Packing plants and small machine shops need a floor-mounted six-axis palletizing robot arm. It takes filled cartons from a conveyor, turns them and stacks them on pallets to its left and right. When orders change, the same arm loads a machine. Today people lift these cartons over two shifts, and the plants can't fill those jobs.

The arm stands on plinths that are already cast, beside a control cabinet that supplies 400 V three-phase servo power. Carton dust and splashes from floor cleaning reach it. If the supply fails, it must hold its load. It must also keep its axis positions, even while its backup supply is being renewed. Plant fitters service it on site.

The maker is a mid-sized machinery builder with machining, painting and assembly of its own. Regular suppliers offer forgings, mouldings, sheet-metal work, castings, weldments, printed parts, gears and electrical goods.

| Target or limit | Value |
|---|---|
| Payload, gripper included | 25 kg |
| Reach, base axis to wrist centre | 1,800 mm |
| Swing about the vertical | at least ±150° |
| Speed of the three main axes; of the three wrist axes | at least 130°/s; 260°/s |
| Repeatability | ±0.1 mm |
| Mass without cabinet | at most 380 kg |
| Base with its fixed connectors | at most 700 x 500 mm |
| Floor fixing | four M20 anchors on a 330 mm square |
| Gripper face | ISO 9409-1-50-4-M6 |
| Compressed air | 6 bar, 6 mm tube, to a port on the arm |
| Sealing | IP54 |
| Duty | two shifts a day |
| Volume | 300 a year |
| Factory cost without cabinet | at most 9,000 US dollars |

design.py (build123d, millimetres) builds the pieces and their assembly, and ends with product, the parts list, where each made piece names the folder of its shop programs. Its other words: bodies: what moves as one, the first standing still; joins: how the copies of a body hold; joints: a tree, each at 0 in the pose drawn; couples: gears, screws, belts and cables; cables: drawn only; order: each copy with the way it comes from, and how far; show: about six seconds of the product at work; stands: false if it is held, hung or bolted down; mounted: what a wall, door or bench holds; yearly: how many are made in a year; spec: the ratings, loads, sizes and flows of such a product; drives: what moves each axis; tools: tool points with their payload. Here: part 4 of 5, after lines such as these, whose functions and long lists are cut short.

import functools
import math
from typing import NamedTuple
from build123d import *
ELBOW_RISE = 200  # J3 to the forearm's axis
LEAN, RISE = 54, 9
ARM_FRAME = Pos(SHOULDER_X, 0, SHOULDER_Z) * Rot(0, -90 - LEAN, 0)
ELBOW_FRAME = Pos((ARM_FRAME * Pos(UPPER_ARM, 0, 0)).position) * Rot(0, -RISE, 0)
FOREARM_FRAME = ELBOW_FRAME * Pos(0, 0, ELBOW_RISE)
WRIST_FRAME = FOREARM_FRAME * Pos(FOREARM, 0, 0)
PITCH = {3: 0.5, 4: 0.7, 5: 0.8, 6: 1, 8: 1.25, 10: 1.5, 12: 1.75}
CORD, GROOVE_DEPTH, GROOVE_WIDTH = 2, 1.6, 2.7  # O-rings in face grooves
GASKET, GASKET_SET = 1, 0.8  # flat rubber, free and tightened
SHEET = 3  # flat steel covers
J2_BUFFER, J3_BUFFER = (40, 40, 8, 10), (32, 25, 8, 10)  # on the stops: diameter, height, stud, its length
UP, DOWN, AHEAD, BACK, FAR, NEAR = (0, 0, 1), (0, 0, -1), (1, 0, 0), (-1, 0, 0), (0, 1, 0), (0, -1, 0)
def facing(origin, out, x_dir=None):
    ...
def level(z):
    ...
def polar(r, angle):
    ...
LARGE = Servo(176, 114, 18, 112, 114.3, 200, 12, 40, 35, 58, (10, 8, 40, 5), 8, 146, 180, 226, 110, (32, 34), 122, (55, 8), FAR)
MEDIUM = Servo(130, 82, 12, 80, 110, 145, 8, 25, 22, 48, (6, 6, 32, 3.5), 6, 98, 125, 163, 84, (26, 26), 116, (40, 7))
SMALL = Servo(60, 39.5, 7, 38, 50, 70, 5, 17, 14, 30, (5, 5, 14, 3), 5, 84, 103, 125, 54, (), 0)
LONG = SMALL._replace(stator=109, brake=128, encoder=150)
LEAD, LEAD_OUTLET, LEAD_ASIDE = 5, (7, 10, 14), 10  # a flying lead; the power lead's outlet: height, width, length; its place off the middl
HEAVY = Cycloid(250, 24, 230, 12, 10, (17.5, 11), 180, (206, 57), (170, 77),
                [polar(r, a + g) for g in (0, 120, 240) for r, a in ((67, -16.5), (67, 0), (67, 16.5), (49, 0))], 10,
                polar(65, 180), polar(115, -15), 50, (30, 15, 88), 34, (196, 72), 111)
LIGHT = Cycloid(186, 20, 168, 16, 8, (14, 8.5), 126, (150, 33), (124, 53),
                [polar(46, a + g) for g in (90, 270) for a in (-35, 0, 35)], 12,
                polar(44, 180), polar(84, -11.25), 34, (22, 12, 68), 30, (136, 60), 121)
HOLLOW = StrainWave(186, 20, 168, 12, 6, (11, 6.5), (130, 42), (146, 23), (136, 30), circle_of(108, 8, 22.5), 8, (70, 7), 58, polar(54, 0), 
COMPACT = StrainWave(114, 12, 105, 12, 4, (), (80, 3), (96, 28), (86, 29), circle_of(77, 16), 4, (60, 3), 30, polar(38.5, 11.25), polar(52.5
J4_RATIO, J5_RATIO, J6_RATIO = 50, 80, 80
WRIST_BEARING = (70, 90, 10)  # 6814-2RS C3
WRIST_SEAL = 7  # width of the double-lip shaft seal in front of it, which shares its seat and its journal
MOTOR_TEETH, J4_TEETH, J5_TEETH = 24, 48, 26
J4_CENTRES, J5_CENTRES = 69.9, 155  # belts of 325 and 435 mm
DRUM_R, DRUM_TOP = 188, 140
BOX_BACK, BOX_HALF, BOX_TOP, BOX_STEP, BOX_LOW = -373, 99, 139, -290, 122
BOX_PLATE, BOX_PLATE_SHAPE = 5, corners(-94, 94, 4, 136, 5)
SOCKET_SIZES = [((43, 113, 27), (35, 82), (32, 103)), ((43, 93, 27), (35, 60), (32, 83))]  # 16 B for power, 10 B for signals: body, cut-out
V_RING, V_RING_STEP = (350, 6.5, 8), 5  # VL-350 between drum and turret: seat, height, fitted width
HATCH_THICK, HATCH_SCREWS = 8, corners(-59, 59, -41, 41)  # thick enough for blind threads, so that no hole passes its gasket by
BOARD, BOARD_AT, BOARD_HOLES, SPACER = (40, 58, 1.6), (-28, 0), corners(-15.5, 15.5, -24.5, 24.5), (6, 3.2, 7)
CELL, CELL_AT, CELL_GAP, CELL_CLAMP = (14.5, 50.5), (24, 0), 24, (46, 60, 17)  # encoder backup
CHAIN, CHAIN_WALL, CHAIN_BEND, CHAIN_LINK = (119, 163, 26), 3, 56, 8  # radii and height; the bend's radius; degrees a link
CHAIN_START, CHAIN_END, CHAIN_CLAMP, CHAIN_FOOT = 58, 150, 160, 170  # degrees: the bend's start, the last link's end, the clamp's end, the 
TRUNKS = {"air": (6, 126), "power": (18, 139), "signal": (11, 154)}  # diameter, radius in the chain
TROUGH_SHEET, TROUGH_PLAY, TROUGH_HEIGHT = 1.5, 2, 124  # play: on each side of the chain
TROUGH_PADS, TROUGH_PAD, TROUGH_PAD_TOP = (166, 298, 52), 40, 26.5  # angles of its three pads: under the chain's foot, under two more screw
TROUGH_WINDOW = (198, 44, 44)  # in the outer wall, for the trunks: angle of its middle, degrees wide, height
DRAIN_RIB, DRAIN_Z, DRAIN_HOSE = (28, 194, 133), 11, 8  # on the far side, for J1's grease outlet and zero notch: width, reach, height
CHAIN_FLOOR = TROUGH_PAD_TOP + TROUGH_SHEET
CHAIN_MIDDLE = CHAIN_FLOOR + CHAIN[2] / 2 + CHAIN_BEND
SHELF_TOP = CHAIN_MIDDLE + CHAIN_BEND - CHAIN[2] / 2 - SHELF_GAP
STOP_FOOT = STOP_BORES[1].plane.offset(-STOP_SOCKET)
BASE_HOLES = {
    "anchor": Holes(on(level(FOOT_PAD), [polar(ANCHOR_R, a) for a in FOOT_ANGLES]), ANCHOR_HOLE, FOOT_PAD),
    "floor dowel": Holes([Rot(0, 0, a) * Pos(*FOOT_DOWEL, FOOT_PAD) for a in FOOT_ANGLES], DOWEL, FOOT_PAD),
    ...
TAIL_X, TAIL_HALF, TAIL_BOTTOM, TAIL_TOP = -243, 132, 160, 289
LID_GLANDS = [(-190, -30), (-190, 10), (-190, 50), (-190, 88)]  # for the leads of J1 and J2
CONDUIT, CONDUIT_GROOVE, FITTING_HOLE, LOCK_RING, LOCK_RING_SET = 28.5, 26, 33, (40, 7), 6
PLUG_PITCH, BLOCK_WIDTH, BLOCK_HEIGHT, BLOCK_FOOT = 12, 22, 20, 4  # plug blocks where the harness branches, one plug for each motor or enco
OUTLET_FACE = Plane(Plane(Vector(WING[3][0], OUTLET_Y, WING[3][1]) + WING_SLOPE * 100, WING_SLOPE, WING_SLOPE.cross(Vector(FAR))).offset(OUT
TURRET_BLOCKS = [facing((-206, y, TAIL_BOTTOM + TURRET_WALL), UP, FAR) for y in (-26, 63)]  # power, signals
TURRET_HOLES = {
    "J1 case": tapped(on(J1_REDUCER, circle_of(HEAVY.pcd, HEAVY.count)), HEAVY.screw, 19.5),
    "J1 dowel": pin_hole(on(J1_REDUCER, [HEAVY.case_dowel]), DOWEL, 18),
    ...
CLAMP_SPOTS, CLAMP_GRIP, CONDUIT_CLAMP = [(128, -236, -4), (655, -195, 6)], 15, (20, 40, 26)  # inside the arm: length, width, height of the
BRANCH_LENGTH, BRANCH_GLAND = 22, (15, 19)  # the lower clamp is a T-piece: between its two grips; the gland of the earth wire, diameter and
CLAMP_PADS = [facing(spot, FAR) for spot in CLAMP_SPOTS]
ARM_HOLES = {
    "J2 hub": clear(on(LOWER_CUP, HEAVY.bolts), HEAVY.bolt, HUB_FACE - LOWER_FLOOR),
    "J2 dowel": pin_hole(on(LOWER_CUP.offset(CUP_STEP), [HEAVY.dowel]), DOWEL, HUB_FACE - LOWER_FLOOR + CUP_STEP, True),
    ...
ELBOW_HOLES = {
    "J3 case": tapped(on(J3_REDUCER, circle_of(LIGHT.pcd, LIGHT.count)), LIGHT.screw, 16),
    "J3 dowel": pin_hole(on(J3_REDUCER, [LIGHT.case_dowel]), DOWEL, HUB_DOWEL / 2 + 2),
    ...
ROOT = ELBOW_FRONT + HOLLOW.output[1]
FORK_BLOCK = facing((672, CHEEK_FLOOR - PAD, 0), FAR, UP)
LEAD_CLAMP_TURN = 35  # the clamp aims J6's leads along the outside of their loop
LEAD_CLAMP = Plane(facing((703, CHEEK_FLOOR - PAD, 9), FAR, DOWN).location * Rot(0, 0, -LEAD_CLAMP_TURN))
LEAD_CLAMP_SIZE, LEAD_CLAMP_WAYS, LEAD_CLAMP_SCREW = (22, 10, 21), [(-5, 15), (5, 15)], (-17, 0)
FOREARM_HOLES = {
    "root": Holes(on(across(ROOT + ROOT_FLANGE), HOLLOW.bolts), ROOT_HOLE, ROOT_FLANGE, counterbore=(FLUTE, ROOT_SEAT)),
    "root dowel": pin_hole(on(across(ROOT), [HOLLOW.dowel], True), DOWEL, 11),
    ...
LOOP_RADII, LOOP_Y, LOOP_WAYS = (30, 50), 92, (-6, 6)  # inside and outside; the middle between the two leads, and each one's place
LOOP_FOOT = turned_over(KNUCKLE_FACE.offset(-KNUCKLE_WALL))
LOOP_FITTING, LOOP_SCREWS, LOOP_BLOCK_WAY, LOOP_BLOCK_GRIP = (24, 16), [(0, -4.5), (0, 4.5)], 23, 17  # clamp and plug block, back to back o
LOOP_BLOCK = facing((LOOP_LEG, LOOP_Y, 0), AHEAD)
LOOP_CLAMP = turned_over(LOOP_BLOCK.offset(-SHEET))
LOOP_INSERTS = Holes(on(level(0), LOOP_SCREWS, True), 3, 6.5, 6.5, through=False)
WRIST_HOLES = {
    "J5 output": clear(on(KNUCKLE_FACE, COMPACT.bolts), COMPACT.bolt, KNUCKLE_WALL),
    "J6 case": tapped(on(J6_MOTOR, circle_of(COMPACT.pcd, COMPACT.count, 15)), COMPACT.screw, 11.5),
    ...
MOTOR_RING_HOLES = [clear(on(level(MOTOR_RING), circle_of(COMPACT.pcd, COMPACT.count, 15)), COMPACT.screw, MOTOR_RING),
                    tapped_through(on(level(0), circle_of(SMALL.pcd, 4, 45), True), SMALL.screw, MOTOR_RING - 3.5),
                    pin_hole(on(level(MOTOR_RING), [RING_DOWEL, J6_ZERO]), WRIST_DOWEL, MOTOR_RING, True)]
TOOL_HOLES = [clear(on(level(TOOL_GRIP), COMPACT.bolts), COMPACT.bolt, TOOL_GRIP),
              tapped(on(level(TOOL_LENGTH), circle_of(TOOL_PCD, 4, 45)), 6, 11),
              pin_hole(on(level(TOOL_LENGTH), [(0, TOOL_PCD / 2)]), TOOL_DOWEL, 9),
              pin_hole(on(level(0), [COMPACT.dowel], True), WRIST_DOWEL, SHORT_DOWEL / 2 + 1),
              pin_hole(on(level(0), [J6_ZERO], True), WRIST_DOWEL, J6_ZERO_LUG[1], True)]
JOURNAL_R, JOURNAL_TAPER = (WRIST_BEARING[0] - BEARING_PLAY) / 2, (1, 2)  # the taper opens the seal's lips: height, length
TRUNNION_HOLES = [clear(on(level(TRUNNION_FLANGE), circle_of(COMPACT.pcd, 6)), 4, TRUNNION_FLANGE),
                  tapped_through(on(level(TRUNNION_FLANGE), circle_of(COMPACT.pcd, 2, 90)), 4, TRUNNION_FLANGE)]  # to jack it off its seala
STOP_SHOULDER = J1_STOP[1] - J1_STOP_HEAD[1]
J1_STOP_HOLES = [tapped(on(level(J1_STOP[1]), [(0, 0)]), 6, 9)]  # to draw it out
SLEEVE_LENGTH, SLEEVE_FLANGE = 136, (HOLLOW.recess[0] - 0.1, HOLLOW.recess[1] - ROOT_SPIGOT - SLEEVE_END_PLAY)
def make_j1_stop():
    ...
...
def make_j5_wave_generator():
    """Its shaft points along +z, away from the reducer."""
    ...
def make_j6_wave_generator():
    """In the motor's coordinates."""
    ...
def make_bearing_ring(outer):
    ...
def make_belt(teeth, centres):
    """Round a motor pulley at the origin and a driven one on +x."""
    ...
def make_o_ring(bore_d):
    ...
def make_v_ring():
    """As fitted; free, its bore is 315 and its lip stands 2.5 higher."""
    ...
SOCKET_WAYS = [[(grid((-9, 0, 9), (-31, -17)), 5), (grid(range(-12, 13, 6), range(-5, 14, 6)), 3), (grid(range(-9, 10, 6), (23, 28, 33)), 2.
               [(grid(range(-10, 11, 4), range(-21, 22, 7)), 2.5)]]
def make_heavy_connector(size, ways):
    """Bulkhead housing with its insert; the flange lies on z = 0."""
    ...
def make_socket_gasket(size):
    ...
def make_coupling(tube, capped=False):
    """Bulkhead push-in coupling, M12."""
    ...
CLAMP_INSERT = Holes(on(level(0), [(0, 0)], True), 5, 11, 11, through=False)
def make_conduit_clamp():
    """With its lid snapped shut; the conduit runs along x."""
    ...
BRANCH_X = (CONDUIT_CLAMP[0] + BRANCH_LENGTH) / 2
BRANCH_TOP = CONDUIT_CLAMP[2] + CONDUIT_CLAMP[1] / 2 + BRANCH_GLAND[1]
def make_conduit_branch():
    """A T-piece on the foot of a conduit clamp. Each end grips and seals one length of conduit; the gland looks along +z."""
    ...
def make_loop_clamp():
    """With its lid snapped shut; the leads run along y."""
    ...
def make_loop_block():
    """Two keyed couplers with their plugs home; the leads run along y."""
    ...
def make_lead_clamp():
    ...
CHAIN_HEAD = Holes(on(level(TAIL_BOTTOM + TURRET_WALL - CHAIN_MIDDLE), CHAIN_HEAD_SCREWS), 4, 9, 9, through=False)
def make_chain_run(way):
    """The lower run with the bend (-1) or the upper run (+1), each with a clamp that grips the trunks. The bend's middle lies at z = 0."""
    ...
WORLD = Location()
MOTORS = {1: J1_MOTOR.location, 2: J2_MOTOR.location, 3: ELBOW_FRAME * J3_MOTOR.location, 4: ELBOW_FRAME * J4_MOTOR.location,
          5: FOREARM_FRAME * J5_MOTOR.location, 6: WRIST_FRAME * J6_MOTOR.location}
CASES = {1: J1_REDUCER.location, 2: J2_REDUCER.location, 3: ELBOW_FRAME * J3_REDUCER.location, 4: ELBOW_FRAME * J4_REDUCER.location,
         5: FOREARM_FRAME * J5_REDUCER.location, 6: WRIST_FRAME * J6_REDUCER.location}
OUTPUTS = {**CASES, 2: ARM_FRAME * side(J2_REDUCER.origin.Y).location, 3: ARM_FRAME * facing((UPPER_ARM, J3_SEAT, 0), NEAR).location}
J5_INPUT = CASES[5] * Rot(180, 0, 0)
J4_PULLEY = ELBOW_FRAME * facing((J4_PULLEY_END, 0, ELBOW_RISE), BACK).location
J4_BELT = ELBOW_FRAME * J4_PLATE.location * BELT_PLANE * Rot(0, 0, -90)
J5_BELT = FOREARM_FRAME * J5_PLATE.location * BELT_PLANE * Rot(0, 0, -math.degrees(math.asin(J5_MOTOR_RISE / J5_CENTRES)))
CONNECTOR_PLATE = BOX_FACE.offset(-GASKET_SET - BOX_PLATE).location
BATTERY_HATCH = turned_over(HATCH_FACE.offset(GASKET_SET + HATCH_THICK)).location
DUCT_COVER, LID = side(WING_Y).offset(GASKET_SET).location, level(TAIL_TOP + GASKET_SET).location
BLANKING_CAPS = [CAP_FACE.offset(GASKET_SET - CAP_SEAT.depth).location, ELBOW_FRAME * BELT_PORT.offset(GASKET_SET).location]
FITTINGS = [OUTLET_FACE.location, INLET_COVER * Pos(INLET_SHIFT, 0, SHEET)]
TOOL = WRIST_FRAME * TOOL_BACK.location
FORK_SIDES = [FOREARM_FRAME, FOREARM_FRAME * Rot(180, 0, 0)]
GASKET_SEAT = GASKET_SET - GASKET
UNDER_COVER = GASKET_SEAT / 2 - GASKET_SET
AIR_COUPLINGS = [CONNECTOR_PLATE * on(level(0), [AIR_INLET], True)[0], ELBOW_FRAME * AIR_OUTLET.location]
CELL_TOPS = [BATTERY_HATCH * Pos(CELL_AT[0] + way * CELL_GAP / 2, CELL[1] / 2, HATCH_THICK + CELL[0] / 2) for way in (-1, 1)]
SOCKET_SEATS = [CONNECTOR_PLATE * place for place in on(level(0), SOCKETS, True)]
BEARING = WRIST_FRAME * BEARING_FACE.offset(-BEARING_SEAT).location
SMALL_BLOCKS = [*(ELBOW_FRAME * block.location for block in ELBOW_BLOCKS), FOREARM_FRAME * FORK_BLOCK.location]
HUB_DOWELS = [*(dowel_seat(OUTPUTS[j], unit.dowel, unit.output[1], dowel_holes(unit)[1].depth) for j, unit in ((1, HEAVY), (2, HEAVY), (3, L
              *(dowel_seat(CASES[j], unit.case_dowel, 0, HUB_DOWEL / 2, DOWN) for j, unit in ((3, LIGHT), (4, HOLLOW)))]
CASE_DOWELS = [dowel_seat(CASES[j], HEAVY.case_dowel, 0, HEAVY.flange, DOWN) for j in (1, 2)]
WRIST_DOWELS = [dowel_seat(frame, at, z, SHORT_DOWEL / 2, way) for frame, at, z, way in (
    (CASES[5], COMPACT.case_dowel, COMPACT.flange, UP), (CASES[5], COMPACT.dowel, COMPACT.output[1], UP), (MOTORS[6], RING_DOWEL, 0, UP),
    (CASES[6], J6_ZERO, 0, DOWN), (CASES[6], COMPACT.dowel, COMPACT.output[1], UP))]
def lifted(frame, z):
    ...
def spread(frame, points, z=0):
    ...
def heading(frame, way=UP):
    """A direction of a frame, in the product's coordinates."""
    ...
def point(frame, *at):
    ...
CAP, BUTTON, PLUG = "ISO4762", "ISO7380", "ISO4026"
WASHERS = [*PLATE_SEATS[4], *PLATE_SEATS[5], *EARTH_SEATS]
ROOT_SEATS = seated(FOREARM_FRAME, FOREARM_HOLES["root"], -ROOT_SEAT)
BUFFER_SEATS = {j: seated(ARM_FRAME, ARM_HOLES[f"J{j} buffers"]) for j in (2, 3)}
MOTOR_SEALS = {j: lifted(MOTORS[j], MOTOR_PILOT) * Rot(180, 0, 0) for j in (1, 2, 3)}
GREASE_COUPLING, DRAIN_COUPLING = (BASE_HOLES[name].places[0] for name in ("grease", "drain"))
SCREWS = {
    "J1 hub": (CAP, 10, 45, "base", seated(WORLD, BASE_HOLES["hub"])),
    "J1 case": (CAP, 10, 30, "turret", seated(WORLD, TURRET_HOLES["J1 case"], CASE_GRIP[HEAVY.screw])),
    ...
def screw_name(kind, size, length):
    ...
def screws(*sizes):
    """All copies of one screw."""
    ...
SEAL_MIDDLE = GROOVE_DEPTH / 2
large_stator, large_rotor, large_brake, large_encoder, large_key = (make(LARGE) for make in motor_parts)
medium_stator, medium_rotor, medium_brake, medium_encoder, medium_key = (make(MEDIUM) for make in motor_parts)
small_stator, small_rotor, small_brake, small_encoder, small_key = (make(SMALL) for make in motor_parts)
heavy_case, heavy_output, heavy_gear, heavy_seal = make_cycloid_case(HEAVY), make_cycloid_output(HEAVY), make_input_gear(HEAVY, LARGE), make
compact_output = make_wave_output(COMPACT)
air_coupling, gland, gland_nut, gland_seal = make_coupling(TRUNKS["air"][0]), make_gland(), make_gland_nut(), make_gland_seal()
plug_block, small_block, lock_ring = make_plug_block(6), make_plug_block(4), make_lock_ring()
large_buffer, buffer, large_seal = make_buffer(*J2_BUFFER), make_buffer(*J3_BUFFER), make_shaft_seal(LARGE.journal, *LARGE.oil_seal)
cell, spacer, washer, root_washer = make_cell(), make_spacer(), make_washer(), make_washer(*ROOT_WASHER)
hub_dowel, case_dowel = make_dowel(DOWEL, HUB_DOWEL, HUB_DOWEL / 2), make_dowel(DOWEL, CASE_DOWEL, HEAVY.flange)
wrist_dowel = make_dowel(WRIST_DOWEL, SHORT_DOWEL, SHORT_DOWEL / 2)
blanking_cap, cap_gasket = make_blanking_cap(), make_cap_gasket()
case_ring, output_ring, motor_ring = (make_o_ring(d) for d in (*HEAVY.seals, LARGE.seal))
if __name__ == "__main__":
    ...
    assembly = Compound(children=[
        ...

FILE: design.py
        FITTINGS[0] * make_turret_fitting(),  # Turret fitting-1
        DUCT_COVER * make_duct_cover(),  # Duct cover-1
        lifted(DUCT_COVER, UNDER_COVER) * make_duct_gasket(),  # Duct gasket-1
        LID * make_junction_lid(),  # Junction lid-1
        lifted(LID, UNDER_COVER) * make_lid_gasket(),  # Lid gasket-1
        *[place * blanking_cap for place in BLANKING_CAPS],  # Blanking cap
        *[lifted(place, UNDER_COVER) * cap_gasket for place in BLANKING_CAPS],  # Cap gasket
        STOP_FOOT.location * make_j1_stop(),  # J1 stop-1
        STOP_FOOT.offset(STOP_SHOULDER).location * make_stop_sleeve(),  # Stop sleeve-1
        CONNECTOR_PLATE * make_connector_plate(),  # Connector plate-1
        lifted(CONNECTOR_PLATE, BOX_PLATE + GASKET_SEAT / 2) * make_connector_gasket(),  # Connector gasket-1
        BATTERY_HATCH * make_battery_hatch(),  # Battery hatch-1
        lifted(BATTERY_HATCH, HATCH_THICK + GASKET_SEAT / 2) * make_hatch_gasket(),  # Hatch gasket-1
        BATTERY_HATCH * Pos(*BOARD_AT, BOARD_SEAT) * make_battery_board(),  # Battery board-1
        BATTERY_HATCH * Pos(*CELL_AT, HATCH_THICK) * make_cell_clamp(),  # Cell clamp-1
        level(TROUGH_PAD_TOP).location * make_trough_floor(),  # Trough floor-1
        level(CHAIN_FLOOR).location * make_inner_trough_wall(),  # Inner trough wall-1
        level(CHAIN_FLOOR).location * Rot(0, 0, TROUGH_WINDOW[0]) * make_outer_trough_wall(),  # Outer trough wall-1
        level(SHELF_TOP - TROUGH_SHEET).location * make_trough_shelf(),  # Trough shelf-1
        WRIST_FRAME * LOOP_FOOT.location * make_loop_bracket(),  # Loop bracket-1
        *[MOTORS[j] * large_stator for j in (1, 2)],  # Large motor stator
        *[MOTORS[j] * large_rotor for j in (1, 2)],  # Large motor rotor
        *[MOTORS[j] * large_brake for j in (1, 2)],  # Large motor brake
        *[MOTORS[j] * large_encoder for j in (1, 2)],  # Large motor encoder
        *[lifted(MOTORS[j], key_centre(LARGE)) * large_key for j in (1, 2)],  # Large key
        *[MOTOR_SEALS[j] * large_seal for j in (1, 2)],  # Large motor oil seal
        MOTORS[3] * medium_stator,  # Medium motor stator-1
        MOTORS[3] * medium_rotor,  # Medium motor rotor-1
        MOTORS[3] * medium_brake,  # Medium motor brake-1
        MOTORS[3] * medium_encoder,  # Medium motor encoder-1
        lifted(MOTORS[3], key_centre(MEDIUM)) * medium_key,  # Medium key-1
        MOTOR_SEALS[3] * make_shaft_seal(MEDIUM.journal, *MEDIUM.oil_seal),  # Medium motor oil seal-1
        MOTORS[4] * make_stator(LONG),  # Long motor stator-1
        MOTORS[4] * make_rotor(LONG),  # Long motor rotor-1
        MOTORS[4] * make_brake(LONG),  # Long motor brake-1
        MOTORS[4] * make_encoder(LONG),  # Long motor encoder-1
        *[MOTORS[j] * small_stator for j in (5, 6)],  # Small motor stator
        *[MOTORS[j] * small_rotor for j in (5, 6)],  # Small motor rotor
        *[MOTORS[j] * small_brake for j in (5, 6)],  # Small motor brake
        *[MOTORS[j] * small_encoder for j in (5, 6)],  # Small motor encoder
        *[lifted(MOTORS[j], key_centre(SMALL)) * small_key for j in (4, 5, 6)],  # Small key
        lifted(J5_INPUT, J5_KEY) * make_key(SMALL._replace(key=J5_KEY_SIZE)),  # Short key-1
        *[CASES[j] * heavy_case for j in (1, 2)],  # Heavy reducer case
        *[OUTPUTS[j] * heavy_output for j in (1, 2)],  # Heavy reducer output
        *[MOTORS[j] * heavy_gear for j in (1, 2)],  # Heavy input gear
        *[lifted(CASES[j], HEAVY.barrel[1] - SEAL_WIDTH) * heavy_seal for j in (1, 2)],  # Heavy oil seal
        CASES[3] * make_cycloid_case(LIGHT),  # J3 reducer case-1
        OUTPUTS[3] * make_cycloid_output(LIGHT),  # J3 reducer output-1
        MOTORS[3] * make_input_gear(LIGHT, MEDIUM),  # J3 input gear-1
        lifted(CASES[3], LIGHT.barrel[1] - SEAL_WIDTH) * make_oil_seal(LIGHT),  # J3 oil seal-1
        CASES[4] * make_wave_case(HOLLOW, HOLLOW.hub),  # J4 reducer case-1
        CASES[4] * make_wave_output(HOLLOW),  # J4 reducer output-1
        CASES[4] * make_j4_wave_generator(),  # J4 wave generator-1
        CASES[5] * make_wave_case(COMPACT, SMALL.journal),  # J5 reducer case-1
        CASES[5] * compact_output,  # J5 reducer output-1
        J5_INPUT * make_j5_wave_generator(),  # J5 wave generator-1
        CASES[6] * Rot(0, 0, 180) * make_wave_case(COMPACT, COMPACT.hub),  # J6 reducer case-1
        CASES[6] * compact_output,  # J6 reducer output-1
        MOTORS[6] * make_j6_wave_generator(),  # J6 wave generator-1
        BEARING * make_bearing_ring(outer=False),  # Wrist bearing inner ring-1
        BEARING * make_bearing_ring(outer=True),  # Wrist bearing outer ring-1
        lifted(BEARING, WRIST_BEARING[2]) * make_shaft_seal(2 * JOURNAL_R, WRIST_BEARING[1], WRIST_SEAL),  # Wrist shaft seal-1
        level(DRUM_TOP - V_RING_STEP).location * make_v_ring(),  # J1 V-ring-1
        J4_BELT * make_belt(J4_TEETH, J4_CENTRES),  # J4 belt-1
        J5_BELT * make_belt(J5_TEETH, J5_CENTRES),  # J5 belt-1
        *[lifted(CASES[j], SEAL_MIDDLE) * case_ring for j in (1, 2)],  # Heavy case O-ring
        *[lifted(OUTPUTS[j], HEAVY.output[1] - SEAL_MIDDLE) * output_ring for j in (1, 2)],  # Heavy output O-ring
        *[lifted(MOTORS[j], SEAL_MIDDLE) * motor_ring for j in (1, 2)],  # Large motor O-ring
        lifted(CASES[3], SEAL_MIDDLE) * make_o_ring(LIGHT.seals[0]),  # J3 case O-ring-1
        lifted(OUTPUTS[3], LIGHT.output[1] - SEAL_MIDDLE) * make_o_ring(LIGHT.seals[1]),  # J3 output O-ring-1
        lifted(MOTORS[3], SEAL_MIDDLE) * make_o_ring(MEDIUM.seal),  # Medium motor O-ring-1
        *[place * hub_dowel for place in HUB_DOWELS],  # Hub dowel
        *[place * case_dowel for place in CASE_DOWELS],  # Case dowel
        *[place * wrist_dowel for place in WRIST_DOWELS],  # Wrist dowel
        *[place * large_buffer for place in BUFFER_SEATS[2]],  # Large buffer
        *[place * buffer for place in BUFFER_SEATS[3]],  # Buffer
        lifted(SOCKET_SEATS[0], GASKET_SET) * make_heavy_connector(SOCKET_SIZES[0], SOCKET_WAYS[0]),  # Heavy-duty connector-1
        lifted(SOCKET_SEATS[1], GASKET_SET) * make_heavy_connector(SOCKET_SIZES[1], SOCKET_WAYS[1]),  # Signal connector-1
        lifted(SOCKET_SEATS[0], GASKET_SEAT / 2) * make_socket_gasket(SOCKET_SIZES[0]),  # Socket gasket-1
        lifted(SOCKET_SEATS[1], GASKET_SEAT / 2) * make_socket_gasket(SOCKET_SIZES[1]),  # Signal gasket-1
        *[place * air_coupling for place in AIR_COUPLINGS],  # Air coupling
        GREASE_COUPLING * make_coupling(DRAIN_HOSE),  # Grease coupling-1
        DRAIN_COUPLING * make_coupling(DRAIN_HOSE, capped=True),  # Drain coupling-1
        level(CHAIN_MIDDLE).location * make_chain_run(-1),  # Chain fixed run-1
        level(CHAIN_MIDDLE).location * make_chain_run(1),  # Chain moving run-1
        *[block.location * plug_block for block in TURRET_BLOCKS],  # Plug block
        *[place * small_block for place in SMALL_BLOCKS],  # Small plug block
        *[lifted(place, (LOCK_RING_SET - LOCK_RING[1]) / 2) * lock_ring for place in FITTINGS],  # Lock ring
        ARM_FRAME * CLAMP_PADS[0].location * make_conduit_branch(),  # Conduit branch-1
        ARM_FRAME * CLAMP_PADS[1].location * make_conduit_clamp(),  # Conduit clamp-1
        WRIST_FRAME * LOOP_CLAMP.location * make_loop_clamp(),  # Loop clamp-1
        WRIST_FRAME * LOOP_BLOCK.location * make_loop_block(),  # Loop plug block-1
        FOREARM_FRAME * LEAD_CLAMP.location * make_lead_clamp(),  # Lead clamp-1
        *[place * gland for place in spread(LID, LID_GLANDS, SHEET + GASKET_SET)],  # Cable gland
        *[place * gland_seal for place in spread(LID, LID_GLANDS, SHEET + GASKET_SEAT / 2)],  # Gland seal
        *[place * gland_nut for place in spread(LID, LID_GLANDS, -4)],  # Gland nut
        *[place * Rot(90, 0, 0) * cell for place in CELL_TOPS],  # Backup cell
        *[place * spacer for place in spread(BATTERY_HATCH, BOARD_SPOTS, HATCH_THICK)],  # Spacer
        *[place * washer for place in WASHERS],  # Washer
        *[place * root_washer for place in ROOT_SEATS],  # Root washer
        *screws(CAP, 3, 12),  # Cap screw M3x12
        *screws(CAP, 3, 20),  # Cap screw M3x20
        *screws(CAP, 3, 25),  # Cap screw M3x25
        *screws(CAP, 4, 10),  # Cap screw M4x10
        *screws(CAP, 4, 12),  # Cap screw M4x12
        *screws(CAP, 4, 20),  # Cap screw M4x20
        *screws(CAP, 4, 35),  # Cap screw M4x35
        *screws(CAP, 5, 8),  # Cap screw M5x8
        *screws(CAP, 5, 12),  # Cap screw M5x12
        *screws(CAP, 5, 16),  # Cap screw M5x16
        *screws(CAP, 5, 25),  # Cap screw M5x25
        *screws(CAP, 6, 8),  # Cap screw M6x8
        *screws(CAP, 6, 16),  # Cap screw M6x16
        *screws(CAP, 6, 25),  # Cap screw M6x25
        *screws(CAP, 6, 30),  # Cap screw M6x30
        *screws(CAP, 8, 25),  # Cap screw M8x25
        *screws(CAP, 8, 30),  # Cap screw M8x30
        *screws(CAP, 8, 45),  # Cap screw M8x45
        *screws(CAP, 10, 30),  # Cap screw M10x30
        *screws(CAP, 10, 45),  # Cap screw M10x45
        *screws(CAP, 12, 35),  # Cap screw M12x35
        *screws(CAP, 12, 40),  # Cap screw M12x40
        *screws(BUTTON, 3, 8),  # Button screw M3x8
        *screws(BUTTON, 3, 20),  # Button screw M3x20
        *screws(BUTTON, 4, 10),  # Button screw M4x10

        *screws(BUTTON, 4, 16),  # Button screw M4x16
        *screws(BUTTON, 5, 6),  # Button screw M5x6
        *screws(BUTTON, 5, 12),  # Button screw M5x12
        *screws(PLUG, 4, 3),  # Plug screw M4x3
        *screws(PLUG, 6, 16),  # Plug screw M6x16
        *screws(PLUG, 10, 10),  # Plug screw M10x10
    ])


# ---------------------------------------------------------------- the product
ORANGE, GREY, BLACK = "#dd6229 paint", "#454545 paint", "#262626 paint"


def threads(*tables):
    found = []
    for holes in (holes for table in tables for holes in table if holes.thread):
        found += [{"male": False, "d": holes.d, "pitch": PITCH[holes.d], "from": point(place, 0, 0, 0), "to": point(place, 0, 0, -holes.thread)} for place in holes.places]
    return {"threads": found} if found else {}


def made(name, material, finish, holes=()):
    return {name: {"folder": name.lower().replace(" ", "_"), "material": material, "finish": finish, **threads(holes)}}


def bought(name, what, finish, grams=None, holes=(), **more):
    return {name: {"bought": what, "finish": finish, **({"grams": grams} if grams else {}), **threads(holes), **more}}


def servo(size, what, motor, grams):
    stator, rotor, brake, encoder = grams
    return {**bought(f"{size} motor stator", what, BLACK, stator), **bought(f"{size} motor rotor", what, "steel", rotor, [shaft_end(motor, motor.shaft_length)]),
            **bought(f"{size} motor brake", what, BLACK, brake), **bought(f"{size} motor encoder", what, BLACK, encoder)}


def parallel_key(name, size):
    return bought(name, "parallel key DIN 6885 A {}x{}x{}".format(*size[:3]), "steel", material="steel C45")


def reducer(name, what, unit, inner, grams, inner_holes=()):
    case, output, gear = grams
    return {**bought(f"{name} reducer case", what, ORANGE, case), **bought(f"{name} reducer output", what, ORANGE if unit is HOLLOW else "steel", output, [output_holes(unit)]),
            **bought(f"{name} {inner}", what, "steel", gear, inner_holes)}


def o_ring(name, d):
    return bought(name, f"ORING {d}x{CORD}", "black rubber", material="rubber NBR")


def fine_thread(male, z0, z1):
    return [{"male": male, "d": GLAND_THREAD, "pitch": 1.5, "from": [0, 0, z0], "to": [0, 0, z1]}]


def stud(d, length):
    return [{"male": True, "d": d, "pitch": PITCH[d], "from": [0, 0, 0], "to": [0, 0, -length]}]


CHAIN_NAME = "circular cable chain 44x26 R56, polyamide, with strain-relief end links"


PIECES = {
    **made("Base", "cast iron", GREY, BASE_HOLES.values()),
    **made("Turret", "ductile iron", ORANGE, TURRET_HOLES.values()),
    **made("Upper arm", "ductile iron", ORANGE, ARM_HOLES.values()),
    # The three aluminium links are A356-T6 to ASTM B26, heat-treated by the foundry before any cut; their covers stay as cast.
    **made("Elbow housing", "aluminium A356", ORANGE, ELBOW_HOLES.values()),
    **made("Forearm", "aluminium A356", ORANGE, FOREARM_HOLES.values()),
    **made("Wrist body", "aluminium A356", ORANGE, WRIST_HOLES.values()),
    **made("Fork cover", "aluminium A356", ORANGE),
    **made("J3 motor hood", "aluminium A356", ORANGE),
    **made("Tail cap", "aluminium A356", ORANGE),
    **made("Tool flange", "steel C45", "blackened steel", TOOL_HOLES),
    **made("J6 motor ring", "aluminium 6061-T6", ORANGE, MOTOR_RING_HOLES),
    **made("Trunnion", "steel C45", "blackened steel", TRUNNION_HOLES),
    **made("Cable sleeve", "acetal (POM)", "white plastic"),
    **made("Motor pulley", "aluminium 6061-T6", "aluminium"),
    **made("J4 pulley", "aluminium 6061-T6", "aluminium"),
    **made("J5 pulley", "aluminium 6061-T6", "aluminium"),
    **made("Pulley retainer", "mild steel S235", "zinc steel"),
    **made("J4 motor plate", "mild steel S235", "zinc steel", [*MOTOR_PLATE_HOLES, *J4_DRAW_HOLES]),
    **made("J5 motor plate", "mild steel S235", "zinc steel", MOTOR_PLATE_HOLES),
    **made("Inlet plate", "mild steel S235", ORANGE, INLET_PLATE_HOLES),
    **made("Duct cover", "mild steel S235", ORANGE, WING_COVER_HOLES),
    **made("Junction lid", "mild steel S235", ORANGE),
    **made("Blanking cap", "mild steel S235", ORANGE),
    **made("Connector plate", "mild steel S235", GREY, CONNECTOR_PLATE_HOLES),
    **made("Battery hatch", "mild steel S235", GREY, HATCH_HOLES),
    **made("J1 stop", "structural steel S355", "blackened steel", J1_STOP_HOLES),
    **made("Stop sleeve", "TPU", "black plastic"),
    **made("Elbow fitting", "acetal (POM)", "#3a3d3d plastic"),
    **made("Turret fitting", "acetal (POM)", "#3a3d3d plastic"),
    **made("Cell clamp", "acetal (POM)", "black plastic"),
    **made("Fork gasket", "foam", "black rubber"),
    **made("Tail gasket", "rubber NBR", "black rubber"),
    **made("Connector gasket", "rubber NBR", "black rubber"),
    **made("Hatch gasket", "rubber NBR", "black rubber"),
    **made("Duct gasket", "rubber NBR", "black rubber"),
    **made("Lid gasket", "rubber NBR", "black rubber"),
    **made("Cap gasket", "rubber NBR", "black rubber"),
    **made("Inlet gasket", "rubber NBR", "black rubber"),
    **made("Hood gasket", "rubber NBR", "black rubber"),
    **made("Battery board", "FR4", "green plastic"),
    **made("Trough floor", "stainless steel 304", "stainless steel"),
    **made("Inner trough wall", "stainless steel 304", "stainless steel"),
    **made("Outer trough wall", "stainless steel 304", "stainless steel"),
    **made("Trough shelf", "stainless steel 304", "stainless steel"),
    **made("Loop bracket", "mild steel S235", "zinc steel"),
    **servo("Large", "AC servo motor 180 frame, 400 V 2.9 kW 18.6 N m at 1500 rpm, 3000 rpm at most, with 24 V brake, absolute encoder and shaft oil seal", LARGE, (11200, 5600, 3900, 800)),
    **servo("Medium", "AC servo motor 130 frame, 400 V 1.3 kW 8.3 N m at 1500 rpm, 3000 rpm at most, with 24 V brake, absolute encoder and shaft oil seal", MEDIUM, (4700, 2100, 1700, 400)),
    **servo("Long", "AC servo motor 60 frame, 400 V 600 W 1.91 N m at 3000 rpm, 6000 rpm at most, with 24 V brake, absolute encoder and flying leads", LONG, (1200, 470, 380, 120)),
    **servo("Small", "AC servo motor 60 frame, 400 V 400 W 1.27 N m at 3000 rpm, 6000 rpm at most, with 24 V brake, absolute encoder and flying leads", SMALL, (850, 330, 380, 120)),
    **parallel_key("Large key", LARGE.key), **parallel_key("Medium key", MEDIUM.key), **parallel_key("Small key", SMALL.key), **parallel_key("Short key", J5_KEY_SIZE),
    **reducer("Heavy", "cycloidal reducer, compact RV type size 160, ratio 111, 1600 N m, with input gear", HEAVY, "input gear", (6800, 13900, 600)),
    **reducer("J3", "cycloidal reducer, compact RV type size 60, ratio 121, 600 N m, with input gear", LIGHT, "input gear", (2500, 5000, 200)),
    **reducer("J4", "strain wave reducer size 40, ratio 50, hollow shaft, sealed", HOLLOW, "wave generator", (3100, 1600, 700), [HOLLOW_SHAFT_HOLES]),
    **reducer("J5", "strain wave reducer size 25, ratio 80, input shaft, sealed", COMPACT, "wave generator", (750, 600, 150), [J5_SHAFT_HOLE]),
    **reducer("J6", "strain wave reducer size 25, ratio 80, keyed hub, sealed", COMPACT, "wave generator", (750, 600, 110)),
    **bought("Heavy oil seal", "radial shaft seal 170x188x8 NBR", "black rubber", 60, material="rubber NBR"),
    **bought("J3 oil seal", "radial shaft seal 124x142x8 NBR", "black rubber", 45, material="rubber NBR"),
    **bought("Large motor oil seal", "radial shaft seal 40x55x8 FKM, fitted by the motor's maker", "black rubber", 12, material="rubber FKM"),
    **bought("Medium motor oil seal", "radial shaft seal 25x40x7 FKM, fitted by the motor's maker", "black rubber", 7, material="rubber FKM"),
    **bought("Wrist shaft seal", "radial shaft seal 70x90x7 NBR, double lip", "black rubber", 28, material="rubber NBR"),
    **bought("J1 V-ring", "V-ring axial shaft seal VL-350 NBR", "black rubber", 42, material="rubber NBR"),
    **bought("Wrist bearing inner ring", "ball bearing 6814-2RS C3 70x90x10", "steel", 55),
    **bought("Wrist bearing outer ring", "ball bearing 6814-2RS C3 70x90x10", "steel", 80),
    **bought("J4 belt", "toothed belt HTD 325-5M-9", "black rubber", 12, material="rubber CR"),
    **bought("J5 belt", "toothed belt HTD 435-5M-9", "black rubber", 16, material="rubber CR"),
    **o_ring("Heavy case O-ring", HEAVY.seals[0]), **o_ring("Heavy output O-ring", HEAVY.seals[1]), **o_ring("Large motor O-ring", LARGE.seal),
    **o_ring("J3 case O-ring", LIGHT.seals[0]), **o_ring("J3 output O-ring", LIGHT.seals[1]), **o_ring("Medium motor O-ring", MEDIUM.seal),
    **bought("Hub dowel", "diamond locating pin 8x24, p6 shank 12 long", "steel", material="steel C45"),
    **bought("Case dowel", "diamond locating pin 8x40, p6 shank 24 long", "blackened steel", material="steel C45"),
    **bought("Wrist dowel", "diamond locating pin 4x16, p6 shank 8 long", "steel", material="steel C45"),
    **bought("Large buffer", "solid polyurethane stop buffer 40x40, 95 Shore A, with M8 stud", "black rubber", 80, material="TPU", threads=stud(*J2_BUFFER[2:])),
    **bought("Buffer", "solid polyurethane stop buffer 32x25, 95 Shore A, with M8 stud", "black rubber", 38, material="TPU", threads=stud(*J3_BUFFER[2:])),
    **bought("Heavy-duty connector", "heavy-duty connector size 16 B, bulkhead housing with pin modules 6 x 40 A, 20 x 16 A and 12 x 10 A, 500 V", "grey paint", 260),
    **bought("Signal connector", "heavy-duty connector size 10 B, bulkhead housing with socket insert 42 x 10 A", "grey paint", 190),
    **bought("Socket gasket", "flange gasket for size 16 B bulkhead housing, NBR", "black rubber", material="rubber NBR"),
    **bought("Signal gasket", "flange gasket for size 10 B bulkhead housing, NBR", "black rubber", material="rubber NBR"),
    **bought("Air coupling", "bulkhead push-in coupling M12 for 6 mm air tube, 10 bar", "nickel", 22, threads=stud(12, 14)),
    **bought("Grease coupling", "push-in coupling M12 for 8 mm grease tube", "nickel", 20, threads=stud(12, 14)),
    **bought("Drain coupling", "bulkhead push-in coupling M12 for 8 mm grease tube, with screw cap", "nickel", 26, threads=stud(12, 14)),
    **bought("Chain fixed run", CHAIN_NAME, "black plastic", 170), **bought("Chain moving run", CHAIN_NAME, "black plastic", 170, [CHAIN_HEAD]),
    **bought("Plug block", "keyed multi-pole plug block, 6 x 6 ways, 500 V 40 A", "grey plastic", 60),
    **bought("Small plug block", "keyed multi-pole plug block, 4 x 6 ways, 500 V 16 A", "grey plastic", 40),
    **bought("Lock ring", "ribbed sealing grommet for corrugated conduit NW 23, NBR", "black rubber", material="rubber NBR"),
    **bought("Conduit clamp", "conduit holder NW 23 with ribs, hinged lid and M5 insert, polyamide", "black plastic", 18, [CLAMP_INSERT]),
    **bought("Conduit branch", "sealed T-distributor NW 23 / NW 23 with M12 cable gland, foot and M5 insert, polyamide, IP65", "black plastic", 48, [CLAMP_INSERT]),
    **bought("Loop clamp", "strain-relief clamp for two 5 mm cables with hinged lid and M3 inserts, polyamide", "black plastic", 6, [LOOP_INSERTS]),
    **bought("Loop plug block", "keyed multi-pole plug block, 2 x 6 ways, 500 V 16 A", "grey plastic", 16),
    **bought("Lead clamp", "strain-relief cable clamp for two 5 mm cables, polyamide", "black plastic", 5),
    **bought("Cable gland", "cable gland M20x1.5 polyamide", "black plastic", 11, threads=fine_thread(True, 0, -9)),
    **bought("Gland seal", "sealing washer for M20 cable gland, NBR", "black rubber", material="rubber NBR"),
    **bought("Gland nut", "lock nut M20x1.5 polyamide", "black plastic", 2, threads=fine_thread(False, 0, 4)),
    **bought("Backup cell", "lithium thionyl chloride cell ER14505 3.6 V with lead and plug", "#1a62b8 plastic", 19),
    **bought("Spacer", "round brass spacer {}x{}x{} for M3".format(*SPACER), "nickel", material="brass C360"),
    **bought("Washer", "ISO7089 M5", "zinc steel"),
    **bought("Root washer", "hardened washer ISO 7092 8.4x15x1.6, 300 HV", "zinc steel", material="steel C45"),
    **{screw_name(*entry[:3]): {"bought": "{} M{}x{}".format(*entry[:3]), "finish": "blackened steel"} for entry in SCREWS.values()},
}


def copies(piece, *numbers):
    return [f"{piece}-{n}" for n in numbers]


def screw_copies(name):
    """The names of one set of screws, counted on from the sets of that size before it."""
    sizes, first = SCREWS[name][:3], 1
    for other in list(SCREWS)[:list(SCREWS).index(name)]:
        first += len(SCREWS[other][4]) * (SCREWS[other][:3] == sizes)
    return copies(screw_name(*sizes), *range(first, first + len(SCREWS[name][4])))


MOTOR_COPY = {1: ("Large", 1), 2: ("Large", 2), 3: ("Medium", 1), 4: ("Long", 1), 5: ("Small", 1), 6: ("Small", 2)}
KEY_COPY = {1: "Large key-1", 2: "Large key-2", 3: "Medium key-1", 4: "Small key-1", 5: "Small key-2", 6: "Small key-3"}
REDUCER_COPY = {1: ("Heavy", 1), 2: ("Heavy", 2), 3: ("J3", 1), 4: ("J4", 1), 5: ("J5", 1), 6: ("J6", 1)}


def of_motor(joint, *parts):
    return [f"{MOTOR_COPY[joint][0]} {part}-{MOTOR_COPY[joint][1]}" for part in parts]


def of_reducer(joint, *parts):
    return [f"{REDUCER_COPY[joint][0]} {part}-{REDUCER_COPY[joint][1]}" for part in parts]


def reducer_input(joint):
    return of_reducer(joint, "input gear" if joint < 4 else "wave generator")


def fixed_drive(joint):
    seals = [*of_motor(joint, "motor O-ring", "motor oil seal"), *of_reducer(joint, "oil seal", "case O-ring")] if joint < 4 else []
    return [*of_motor(joint, "motor stator", "motor brake", "motor encoder"), *of_reducer(joint, "reducer case"), *seals]


def driven(joint):
    return [*of_reducer(joint, "reducer output", "output O-ring"), f"Hub dowel-{joint}"] if joint < 4 else of_reducer(joint, "reducer output")


GLAND_SEALS, ROOT_WASHERS, BUFFERS = copies("Gland seal", 1, 2, 3, 4), copies("Root washer", *range(1, 9)), [*copies("Large buffer", 1, 2), *copies("Buffer", 1, 2)]
TROUGH_WALLS = ["Inner trough wall-1", "Outer trough wall-1"]
BODIES = {
    "base": ["Base-1", *driven(1), "J1 V-ring-1", "Chain fixed run-1", "Trough floor-1", *TROUGH_WALLS, "Trough shelf-1"],
    "turret": ["Turret-1", *fixed_drive(1), *fixed_drive(2), *copies("Case dowel", 1, 2), "Turret fitting-1", "Lock ring-1", "Duct cover-1", "Junction lid-1", "Blanking cap-1",
               "Duct gasket-1", "Lid gasket-1", "Cap gasket-1", "Chain moving run-1", *copies("Plug block", 1, 2), *copies("Cable gland", 1, 2, 3, 4), *GLAND_SEALS,
               *copies("Gland nut", 1, 2, 3, 4)],
    "upper arm": ["Upper arm-1", *driven(2), *driven(3), *BUFFERS, "Conduit branch-1", "Conduit clamp-1", "Washer-10"],
    "elbow": ["Elbow housing-1", *fixed_drive(3), *fixed_drive(4), *copies("Hub dowel", 5, 6), "J4 motor plate-1", "J4 belt-1", "J3 motor hood-1", "Tail cap-1", "Tail gasket-1",
              "Inlet plate-1", "Hood gasket-1", "Inlet gasket-1", "Elbow fitting-1", "Lock ring-2", "Blanking cap-2", "Cap gasket-2", *copies("Small plug block", 1, 2),
              "Air coupling-2", *copies("Washer", 1, 2, 3, 4)],
    "forearm": ["Forearm-1", *driven(4), "Hub dowel-4", *ROOT_WASHERS, "Cable sleeve-1", *fixed_drive(5), "Wrist dowel-1", "J5 motor plate-1", "J5 belt-1", "Trunnion-1",
                "Wrist bearing inner ring-1", "Small plug block-3", "Lead clamp-1", *copies("Fork cover", 1, 2), *copies("Fork gasket", 1, 2), *copies("Washer", 5, 6, 7)],
    "wrist": ["Wrist body-1", *driven(5), *fixed_drive(6), *copies("Wrist dowel", 2, 3, 4), "J6 motor ring-1", "Wrist bearing outer ring-1", "Wrist shaft seal-1",
              "Loop bracket-1", "Loop clamp-1", "Loop plug block-1"],
    "flange": ["Tool flange-1", *driven(6), "Wrist dowel-5"],
    **{f"J{j} rotor": [*of_motor(j, "motor rotor"), KEY_COPY[j], *reducer_input(j)] for j in (1, 2, 3, 6)},
    **{f"J{j} rotor": [*of_motor(j, "motor rotor"), KEY_COPY[j], f"Motor pulley-{j - 3}", f"Pulley retainer-{j - 3}"] for j in (4, 5)},
    "J4 input": [*reducer_input(4), "J4 pulley-1"],
    "J5 input": [*reducer_input(5), "J5 pulley-1", "Short key-1", "Pulley retainer-3"],
}
for set_name, screw_set in SCREWS.items():
    BODIES[screw_set[3]] += screw_copies(set_name)


def hinge(name, on_body, moves, frame, way=UP, travel=None):
    return {"name": name, "type": "hinge", "on": on_body, "moves": moves, "at": point(frame, 0, 0, 0), "axis": heading(frame, way), **({"range": travel} if travel else {})}


FOLD = RISE - LEAN
CARRIERS = {1: "turret", 2: "turret", 3: "elbow", 4: "elbow", 5: "forearm", 6: "wrist"}
JOINTS = [
    hinge("J1", "base", "turret", CASES[1], DOWN, [-170, 170]),
    hinge("J2", "turret", "upper arm", CASES[2], DOWN, [-85 + LEAN, 155 + LEAN]),
    hinge("J3", "upper arm", "elbow", CASES[3], UP, [-85 - FOLD, 130 - FOLD]),
    hinge("J4", "elbow", "forearm", CASES[4], UP, [-170, 170]),
    hinge("J5", "forearm", "wrist", CASES[5], DOWN, [-140, 118]),
    hinge("J6", "wrist", "flange", CASES[6], UP, [-360, 360]),
    *[hinge(f"J{j} rotor", body, f"J{j} rotor", MOTORS[j]) for j, body in CARRIERS.items()],
    hinge("J4 input", "elbow", "J4 input", CASES[4]),
    hinge("J5 input", "forearm", "J5 input", J5_INPUT),
]
COUPLES = [
    *[{"follows": follower, "drive": f"J{j}", "ratio": ratio, "between": [*reducer_input(j), *of_reducer(j, "reducer output")], "unit": True}
      for j, follower, ratio in ((1, "J1 rotor", HEAVY.ratio), (2, "J2 rotor", -HEAVY.ratio), (3, "J3 rotor", -LIGHT.ratio),
                                 (4, "J4 input", -J4_RATIO), (5, "J5 input", -J5_RATIO), (6, "J6 rotor", -J6_RATIO))],
    *[{"follows": f"J{j} rotor", "drive": f"J{j} input", "between": [f"Motor pulley-{j - 3}", f"J{j} pulley-1"], "belt": f"J{j} belt-1"} for j in (4, 5)],
]
# Rated and peak N m, no more than the reducer's rating and than motor x ratio x efficiency (cycloidal 0.8, strain wave 0.75, belt 0.96); then degrees a second.
# J4's large sealed unit takes 1.7 N m to turn unloaded, and passes 0.9 of the rest: (1.91 x 48 / 24 x 0.96 - 1.7) x 50 x 0.9 = 88 N m.
RATINGS = {1: (1600, 4000, 162), 2: (1600, 4000, 162), 3: (600, 1500, 148), 4: (80, 240, 295), 5: (76, 178, 294), 6: (76, 178, 411)}


def put(names, frame=WORLD, way=UP, travel=120):
    return {"put": [names] if isinstance(names, str) else names, "from": heading(frame, way), "travel": travel}


def tighten(name, way_in=12):
    _, _, length, _, places = SCREWS[name]
    return put(screw_copies(name), places[0], UP, length + way_in)


def plugs(name):
    return [put(copy, place, UP, 20) for copy, place in zip(screw_copies(name), SCREWS[name][4])]


def down_flutes(names):
    """Washers and screws come in beside the tube and run down their flutes."""
    return [{"put": [copy], "path": [heading(FOREARM_FRAME, (82, 0, 0)), heading(FOREARM_FRAME, (0, 3 * y, 3 * z))]} for copy, (y, z) in zip(names, HOLLOW.bolts)]


def put_round(name, frame, *moves):
    """Several straight moves, from its place outward."""
    return {"put": [name], "path": [heading(frame, move) for move in moves]}


def motor_group(joint, *more):
    seal = [put(of_motor(joint, "motor oil seal"), MOTORS[joint], UP, 70)] if joint in MOTOR_SEALS else []
    steps = [{"put": of_motor(joint, "motor stator", "motor rotor", "motor brake", "motor encoder")}, *seal, put(KEY_COPY[joint], MOTORS[joint], AHEAD, 15), *more]
    return {"group": f"J{joint} motor", "steps": steps}


def belt_motor(joint):
    frame = MOTORS[joint]
    return motor_group(joint, put(f"J{joint} motor plate-1", frame, UP, 40), tighten(f"J{joint} motor"), put(f"Motor pulley-{joint - 3}", frame, UP, 30),
                       put(f"Pulley retainer-{joint - 3}", frame, UP, 10), tighten(f"J{joint} shaft"))


def whole_reducer(joint):
    return [*of_reducer(joint, "reducer case", "reducer output"), *reducer_input(joint)]


def cycloid_drive(joint):
    """Reducer from one side of its housing, motor from the other; the input gear is screwed on through the output."""
    case, motor = CASES[joint], MOTORS[joint]
    return [{"group": f"J{joint} reducer", "steps": [{"put": whole_reducer(joint)}, put(of_reducer(joint, "oil seal"), case, UP, 40), put(of_reducer(joint, "case O-ring"), case, DOWN, 30),
                                                    put(of_reducer(joint, "output O-ring"), case, UP, 10), put(f"Hub dowel-{joint}", case, UP, 20)]},
            motor_group(joint)], \
        [put(f"@J{joint} reducer", case, UP, 130), put(f"Case dowel-{joint}" if joint < 3 else "Hub dowel-5", case, UP, 50), tighten(f"J{joint} case"),
         put(of_motor(joint, "motor O-ring"), motor, DOWN, 200), put(f"@J{joint} motor", motor, DOWN, 200), tighten(f"J{joint} motor"), tighten(f"J{joint} gear"), *plugs(f"J{joint} grease")]


(J1_GROUPS, J1_STEPS), (J2_GROUPS, J2_STEPS), (J3_GROUPS, J3_STEPS) = (cycloid_drive(j) for j in (1, 2, 3))
# The base stands on an open assembly stand, so that the J1 hub screws go in from below.
# The flanges of the three strain-wave reducers, the motor ring, the trunnion and the heads of the J4 draw screws are bolted on sealant, which isn't drawn
# The endless belts are slipped over their pulleys while the motor plates are slack, J4's by way of the belt port
# J4's belt is drawn up by its two screws and J5's by a spring balance on the open plate, each until its span sounds its note.
ORDER = [
    {"put": ["Base-1"]}, put("Grease coupling-1", WORLD, DOWN, 140), put("Drain coupling-1", WORLD, FAR, 30),
    put("J1 stop-1"), put("Stop sleeve-1", WORLD, UP, 30), tighten("J1 stop", 140), put("J1 V-ring-1", WORLD, UP, 40), put("Washer-9", WORLD, FAR, 200), tighten("base earth", 200),
    {"group": "trough", "steps": [{"put": ["Inner trough wall-1"]}, put("Trough shelf-1", WORLD, UP, 30), put("Outer trough wall-1", WORLD, UP, 130), put("Trough floor-1", WORLD, DOWN, 20)]},
    put("@trough", WORLD, UP, 160), tighten("trough", 150),
    put(["Chain fixed run-1", "Chain moving run-1"], WORLD, UP, 160), tighten("chain foot", 150),
    *J1_GROUPS, {"group": "turret", "steps": [{"put": ["Turret-1"]}, *J1_STEPS]},
    put("@turret"), tighten("J1 hub"), tighten("chain head", 130),
    {"group": "arm", "steps": [{"put": ["Upper arm-1"]}, *[put(copy, place, UP, 20) for copy, place in zip(BUFFERS, BUFFER_SEATS[2] + BUFFER_SEATS[3])], *plugs("hub grease"),
                               put("Washer-10", WORLD, NEAR, 170), tighten("arm earth", 170),
                               put_round("Conduit branch-1", ARM_FRAME, (0, 25, 0), (-120, 0, 0), (0, -140, 0)),
                               put_round("Conduit clamp-1", ARM_FRAME, (0, 15, 0), (100, 0, 0), (0, -100, 0)), tighten("conduit clamps")]},
    *J2_GROUPS, *J2_STEPS, put("@arm", WORLD, NEAR, 160), tighten("J2 hub"),
    *J3_GROUPS, {"group": "elbow", "steps": [{"put": ["Elbow housing-1"]}, *J3_STEPS]},
    put("@elbow", WORLD, FAR), tighten("J3 hub"),
    {"group": "J4 reducer", "steps": [{"put": whole_reducer(4)}, put("J4 pulley-1", J4_PULLEY, UP, 20), tighten("J4 pulley"), put("Hub dowel-4", CASES[4], UP, 20),
                                      put("Hub dowel-6", CASES[4], DOWN, 20)]},
    put("@J4 reducer", CASES[4]), tighten("J4 case"),
    put("Small plug block-1", WORLD, NEAR, 140), put_round("Small plug block-2", ELBOW_FRAME, (0, -25, 0), (0, 0, -20), (0, -115, 0)), tighten("elbow block", 140),
    belt_motor(4), put("@J4 motor", MOTORS[4], DOWN, 170), {"put": ["J4 belt-1"], "in_place": "wound"},
    put(copies("Washer", 1, 2, 3, 4), MOTORS[4], DOWN, 140), tighten("J4 draw"), tighten("J4 plate", 140),
    put("Cable sleeve-1", CASES[4], UP, 160), put("Forearm-1", CASES[4], UP, 40), *down_flutes(ROOT_WASHERS), *down_flutes(screw_copies("root")),
    {"group": "J5 reducer", "steps": [{"put": whole_reducer(5)}, put(copies("Wrist dowel", 1, 2), CASES[5], UP, 20)]},
    put("Wrist body-1", WRIST_FRAME, AHEAD, 150), put("@J5 reducer", J5_INPUT, UP, 60), tighten("J5 case"), tighten("J5 output"),
    put(["Wrist bearing inner ring-1", "Wrist bearing outer ring-1"], BEARING, UP, 60), put("Wrist shaft seal-1", BEARING, UP, 60),
    put("Trunnion-1", BEARING, UP, 60), tighten("trunnion"),
    {"group": "loop bracket", "steps": [{"put": ["Loop bracket-1"]}, put("Loop clamp-1", WRIST_FRAME, BACK, 20), put("Loop plug block-1", WRIST_FRAME, AHEAD, 20), tighten("loop block")]},
    put("@loop bracket", WRIST_FRAME, FAR, 150), tighten("loop bracket", 150),
    motor_group(6, put("J6 motor ring-1", MOTORS[6], UP, 45), tighten("J6 motor")),
    put("Wrist dowel-3", MOTORS[6], UP, 20), put("@J6 motor", MOTORS[6], UP, 140),
    put(whole_reducer(6), CASES[6], UP, 40), put("Wrist dowel-4", CASES[6], UP, 30), tighten("J6 shaft"), tighten("J6 case"),
    put("Wrist dowel-5", TOOL, UP, 20), put("Tool flange-1", TOOL, UP, 20), tighten("tool flange"), tighten("test port"),
    put("Short key-1", J5_INPUT, AHEAD, 10), put("J5 pulley-1", J5_INPUT, UP, 25),
    belt_motor(5), put("@J5 motor", MOTORS[5], UP, 160), {"put": ["J5 belt-1"], "in_place": "wound"},
    put(copies("Washer", 5, 6, 7), MOTORS[5], UP, 10), tighten("J5 plate"), put("Pulley retainer-3", J5_INPUT, UP, 10), tighten("J5 pulley"),
    put(["Small plug block-3", "Lead clamp-1"], WORLD, FAR, 40), tighten("fork block", 30),
    *[put(f"{piece}-{n}", frame, NEAR, 30) for n, frame in enumerate(FORK_SIDES, 1) for piece in ("Fork gasket", "Fork cover")], tighten("near cover"), tighten("far cover"),
    put("Air coupling-2", WORLD, FAR, 30), put("Cap gasket-2", WORLD, FAR, 20), put("Blanking cap-2", WORLD, FAR, 20), tighten("belt port"),
    put("Inlet gasket-1", WORLD, NEAR, 20), put("Inlet plate-1", WORLD, NEAR, 20), tighten("inlet plate"), tighten("inlet spares"),
    put("Lock ring-2", WORLD, NEAR, 20), put("Elbow fitting-1", WORLD, NEAR, 20), tighten("elbow fitting"),
    put("Hood gasket-1", WORLD, FAR, 100), put("J3 motor hood-1", WORLD, FAR, 100), tighten("hood"),
    put("Tail gasket-1", ELBOW_FRAME, BACK, 30), put("Tail cap-1", ELBOW_FRAME, BACK, 30), tighten("tail cap"),
    put(copies("Plug block", 1, 2), WORLD, UP, 130), tighten("turret blocks", 130),
    {"group": "lid", "steps": [{"put": ["Junction lid-1"]}, put(GLAND_SEALS, WORLD, UP, 20), put(copies("Cable gland", 1, 2, 3, 4), WORLD, UP, 20),
                               put(copies("Gland nut", 1, 2, 3, 4), WORLD, DOWN, 20)]},
    put("Lid gasket-1", WORLD, UP, 20), put("@lid", WORLD, UP, 20), tighten("junction lid"),
    put("Duct gasket-1", WORLD, NEAR, 20), put("Duct cover-1", WORLD, NEAR, 20), tighten("duct cover"), tighten("duct plugs"),
    put("Cap gasket-1", WORLD, NEAR, 20), put("Blanking cap-1", WORLD, NEAR, 20), tighten("blanking cap"),
    put("Lock ring-1", FITTINGS[0], UP, 20), put("Turret fitting-1", FITTINGS[0], UP, 20), tighten("turret fitting"),
    {"group": "connectors", "steps": [{"put": ["Connector plate-1"]}, put(["Socket gasket-1", "Signal gasket-1"], WORLD, BACK, 30),
                                      put(["Heavy-duty connector-1", "Signal connector-1"], WORLD, BACK, 30),
                                      tighten("connectors"), put("Air coupling-1", WORLD, BACK, 30), put("Washer-8", WORLD, AHEAD, 10), tighten("plate earth")]},
    put("Connector gasket-1", WORLD, BACK, 20), put("@connectors", WORLD, BACK, 30), tighten("connector plate"),
    {"group": "battery", "steps": [{"put": ["Battery hatch-1"]}, put(copies("Spacer", 1, 2, 3, 4), WORLD, NEAR, 20), put("Battery board-1", WORLD, NEAR, 20), tighten("board"),
                                   put(copies("Backup cell", 1, 2), WORLD, NEAR, 20), put("Cell clamp-1", WORLD, NEAR, 30), tighten("cell clamp")]},
    put("Hatch gasket-1", WORLD, FAR, 20), put("@battery", WORLD, FAR, 40), tighten("battery hatch"),
]

LINK_FRAMES = {"base": WORLD, "turret": WORLD, "upper arm": ARM_FRAME, "elbow": ELBOW_FRAME, "forearm": FOREARM_FRAME, "wrist": WRIST_FRAME}


def via(body, *stations, frame=None):
    """Points of a cable's way, each (x, y, z, direction), in its link's coordinates."""
    frame = frame or LINK_FRAMES[body]
    return [[body, point(frame, *at), heading(frame, Vector(way).normalized())] for *at, way in stations]


def round_bend(body, frame, r, angles):
    """Points of a bend about a frame's z, anticlockwise."""
    return via(body, *[(*polar(r, angle), 0, (*polar(1, angle + 90), 0)) for angle in angles], frame=frame)


def cable(d, finish, *stretches):
    return {"d": d, "finish": finish, "through": [station for stretch in stretches for station in stretch]}


def into_socket(joint, motor, power):
    """To the bottom of a socket, or to where a flying lead leaves its motor."""
    plane, size = (power_socket(motor), motor.socket) if power else (encoder_socket(motor), encoder_socket_size(motor))
    height = 0.6 * size[1] if motor.socket else 0 if power else size[1]
    return via(CARRIERS[joint], (0, 0, height, DOWN), frame=MOTORS[joint] * plane.location)


def through_chain(trunk):
    """Out along the base's floor, up round the bend, and back under the turret."""
    r = TRUNKS[trunk][1]

    def station(angle, bend):
        """bend: from -90 degrees in the lower run to 90 in the upper one."""
        reach, rise = polar(CHAIN_BEND, bend)
        angle -= math.degrees(math.asin(reach / r))
        return *polar(r, angle), CHAIN_MIDDLE + rise, (*polar(rise, angle + 90), reach)
    run = range(CHAIN_START, CHAIN_CLAMP + 1, (CHAIN_CLAMP - CHAIN_START) // 3)
    return [*via("base", station(180, -90), *[station(a, -90) for a in run[::-1]], station(CHAIN_START, -45), station(CHAIN_START, 0)),
            *via("turret", station(CHAIN_START, 45), *[station(a, 90) for a in run])]


def through_gland(n, y):
    x = LID_GLANDS[n][0]
    return via("turret", (BLOCK_X, y, BLOCK_TOP, UP), (x, LID_GLANDS[n][1], TAIL_TOP - 10, UP), (x, LID_GLANDS[n][1], TAIL_TOP + 26, UP))


def through_clamp(n, along=0):
    x, y, z = CLAMP_PADS[n].offset(CONDUIT_CLAMP[2]).origin
    return via("upper arm", *[(x + along + way * CONDUIT_CLAMP[0] / 2, y, z, AHEAD) for way in (-1, 1)])


def out_of_branch(off):
    """The earth wire, which lies so far off the conduit's middle, bends out through the T-piece's gland."""
    frame, r = ARM_FRAME * CLAMP_PADS[0].location, BRANCH_LENGTH / 2
    centre = facing((BRANCH_X - r, 0, CONDUIT_CLAMP[2] + off + r), NEAR, DOWN)
    return [*round_bend("upper arm", frame * centre.location, r, (45, 90)), *via("upper arm", (BRANCH_X, 0, BRANCH_TOP, UP), frame=frame)]


def in_conduit(u, v):
    """The conduit's way, for a lead that lies off its middle."""
    stations, last = [], OUTLET_FACE.z_dir
    aside = OUTLET_FACE.y_dir.rotate(Axis((0, 0, 0), last), LEADS_TURN)
    for body, at, way in LOWER_CONDUIT + UPPER_CONDUIT:
        ahead = Vector(way)
        aside, last = aside - (ahead + last) * (aside.dot(ahead) / (1 + last.dot(ahead))), ahead
        stations.append([body, point(Pos(*at), *(aside * u + ahead.cross(aside) * v)), way])
    return stations


def through_j4(y, z):
    return [*via("elbow", (SLEEVE_MOUTH, y, ELBOW_RISE + z, AHEAD), (150, y, ELBOW_RISE + z, AHEAD)), *via("forearm", (ROOT + 10, y, z, AHEAD), (480, y, z, AHEAD))]


def fork_plug(n, way, height):
    """The side of the fork's plug n that looks along way (-1 back, 1 ahead)."""
    return via("forearm", (FORK_BLOCK.origin.X + way * BLOCK_WIDTH / 2, FORK_BLOCK.origin.Y + height, (n - 1.5) * PLUG_PITCH, AHEAD))

def out_of_loop_plug(n, aside):
    """J6's flying lead bends from its plug into the trunnion, aimed so many degrees behind the axis."""
    ahead, r = Vector(*polar(1, -90 - aside), 0), 3 * LEAD + 1
    centre = facing(Vector(LOOP_PLUG_X, LOOP_Y + LOOP_WAYS[n], 2 - LOOP_FITTING[1] / 2) + ahead * r, tuple(ahead.cross(Vector(UP))), tuple(-ahead))
    return round_bend("wrist", WRIST_FRAME * centre.location, r, range(0, 91, 30))


def j6_loop(n):
    """From the fork's plug through the forearm's clamp, inward round the coil, through the wrist's clamp, and back into its plug."""
    (aside, height), (inside, outside), y = LEAD_CLAMP_WAYS[1 - n], LOOP_RADII, LOOP_Y + LOOP_WAYS[n]
    first, last, half = 90 + LEAD_CLAMP_TURN, 180 - 360 * LOOP_TURNS, LOOP_FITTING[1] / 2
    stations = [*fork_plug(n + 1, 1, height), *via("forearm", *[(aside, way * LEAD_CLAMP_SIZE[1] / 2, height, NEAR) for way in (1, -1)], frame=FOREARM_FRAME * LEAD_CLAMP.location)]
    for k in range(LOOP_STEPS):
        share = k / LOOP_STEPS
        r, angle = outside + (inside + LOOP_EASE - outside) * share, first + (last - first) * share
        (x, z), (u, v) = polar(r, angle), polar(1, angle - 90 - LOOP_INWARD * (k > 0))
        stations += via("forearm" if share < 0.5 else "wrist", (x, y, z, (u, 0, v)), frame=WRIST_FRAME)
    back = round_bend("wrist", WRIST_FRAME * facing(((LOOP_PLUG_X - inside) / 2, y, half), FAR, BACK).location, (LOOP_PLUG_X + inside) / 2, range(0, 181, 30))
    return [*stations, *via("wrist", (-inside, y, -half, UP)), *back, *via("wrist", (LOOP_PLUG_X, y, half - 2, DOWN))]


def elbow_plug(block, n, way):
    """The top of a plug in the elbow."""
    return via("elbow", ((n - 1.5) * PLUG_PITCH, 0, BLOCK_HEIGHT, way), frame=SMALL_BLOCKS[block])


def backward(stations):
    return [[body, at, [-v for v in way]] for body, at, way in stations[::-1]]


BLOCK_X, BLOCK_TOP = TURRET_BLOCKS[0].origin.X, TURRET_BLOCKS[0].origin.Z + BLOCK_HEIGHT
BLOCK_SIDE = BLOCK_X + BLOCK_WIDTH / 2
INSERT_X, SLEEVE_MOUTH = BOX_BACK - 2 * GASKET_SET - BOX_PLATE + 14, ROOT - HOLLOW.recess[1] - SLEEVE_LENGTH
POWER, SIGNAL, AIR, EARTH = "black rubber", "dark grey plastic", "blue plastic", "#9bb52a plastic"
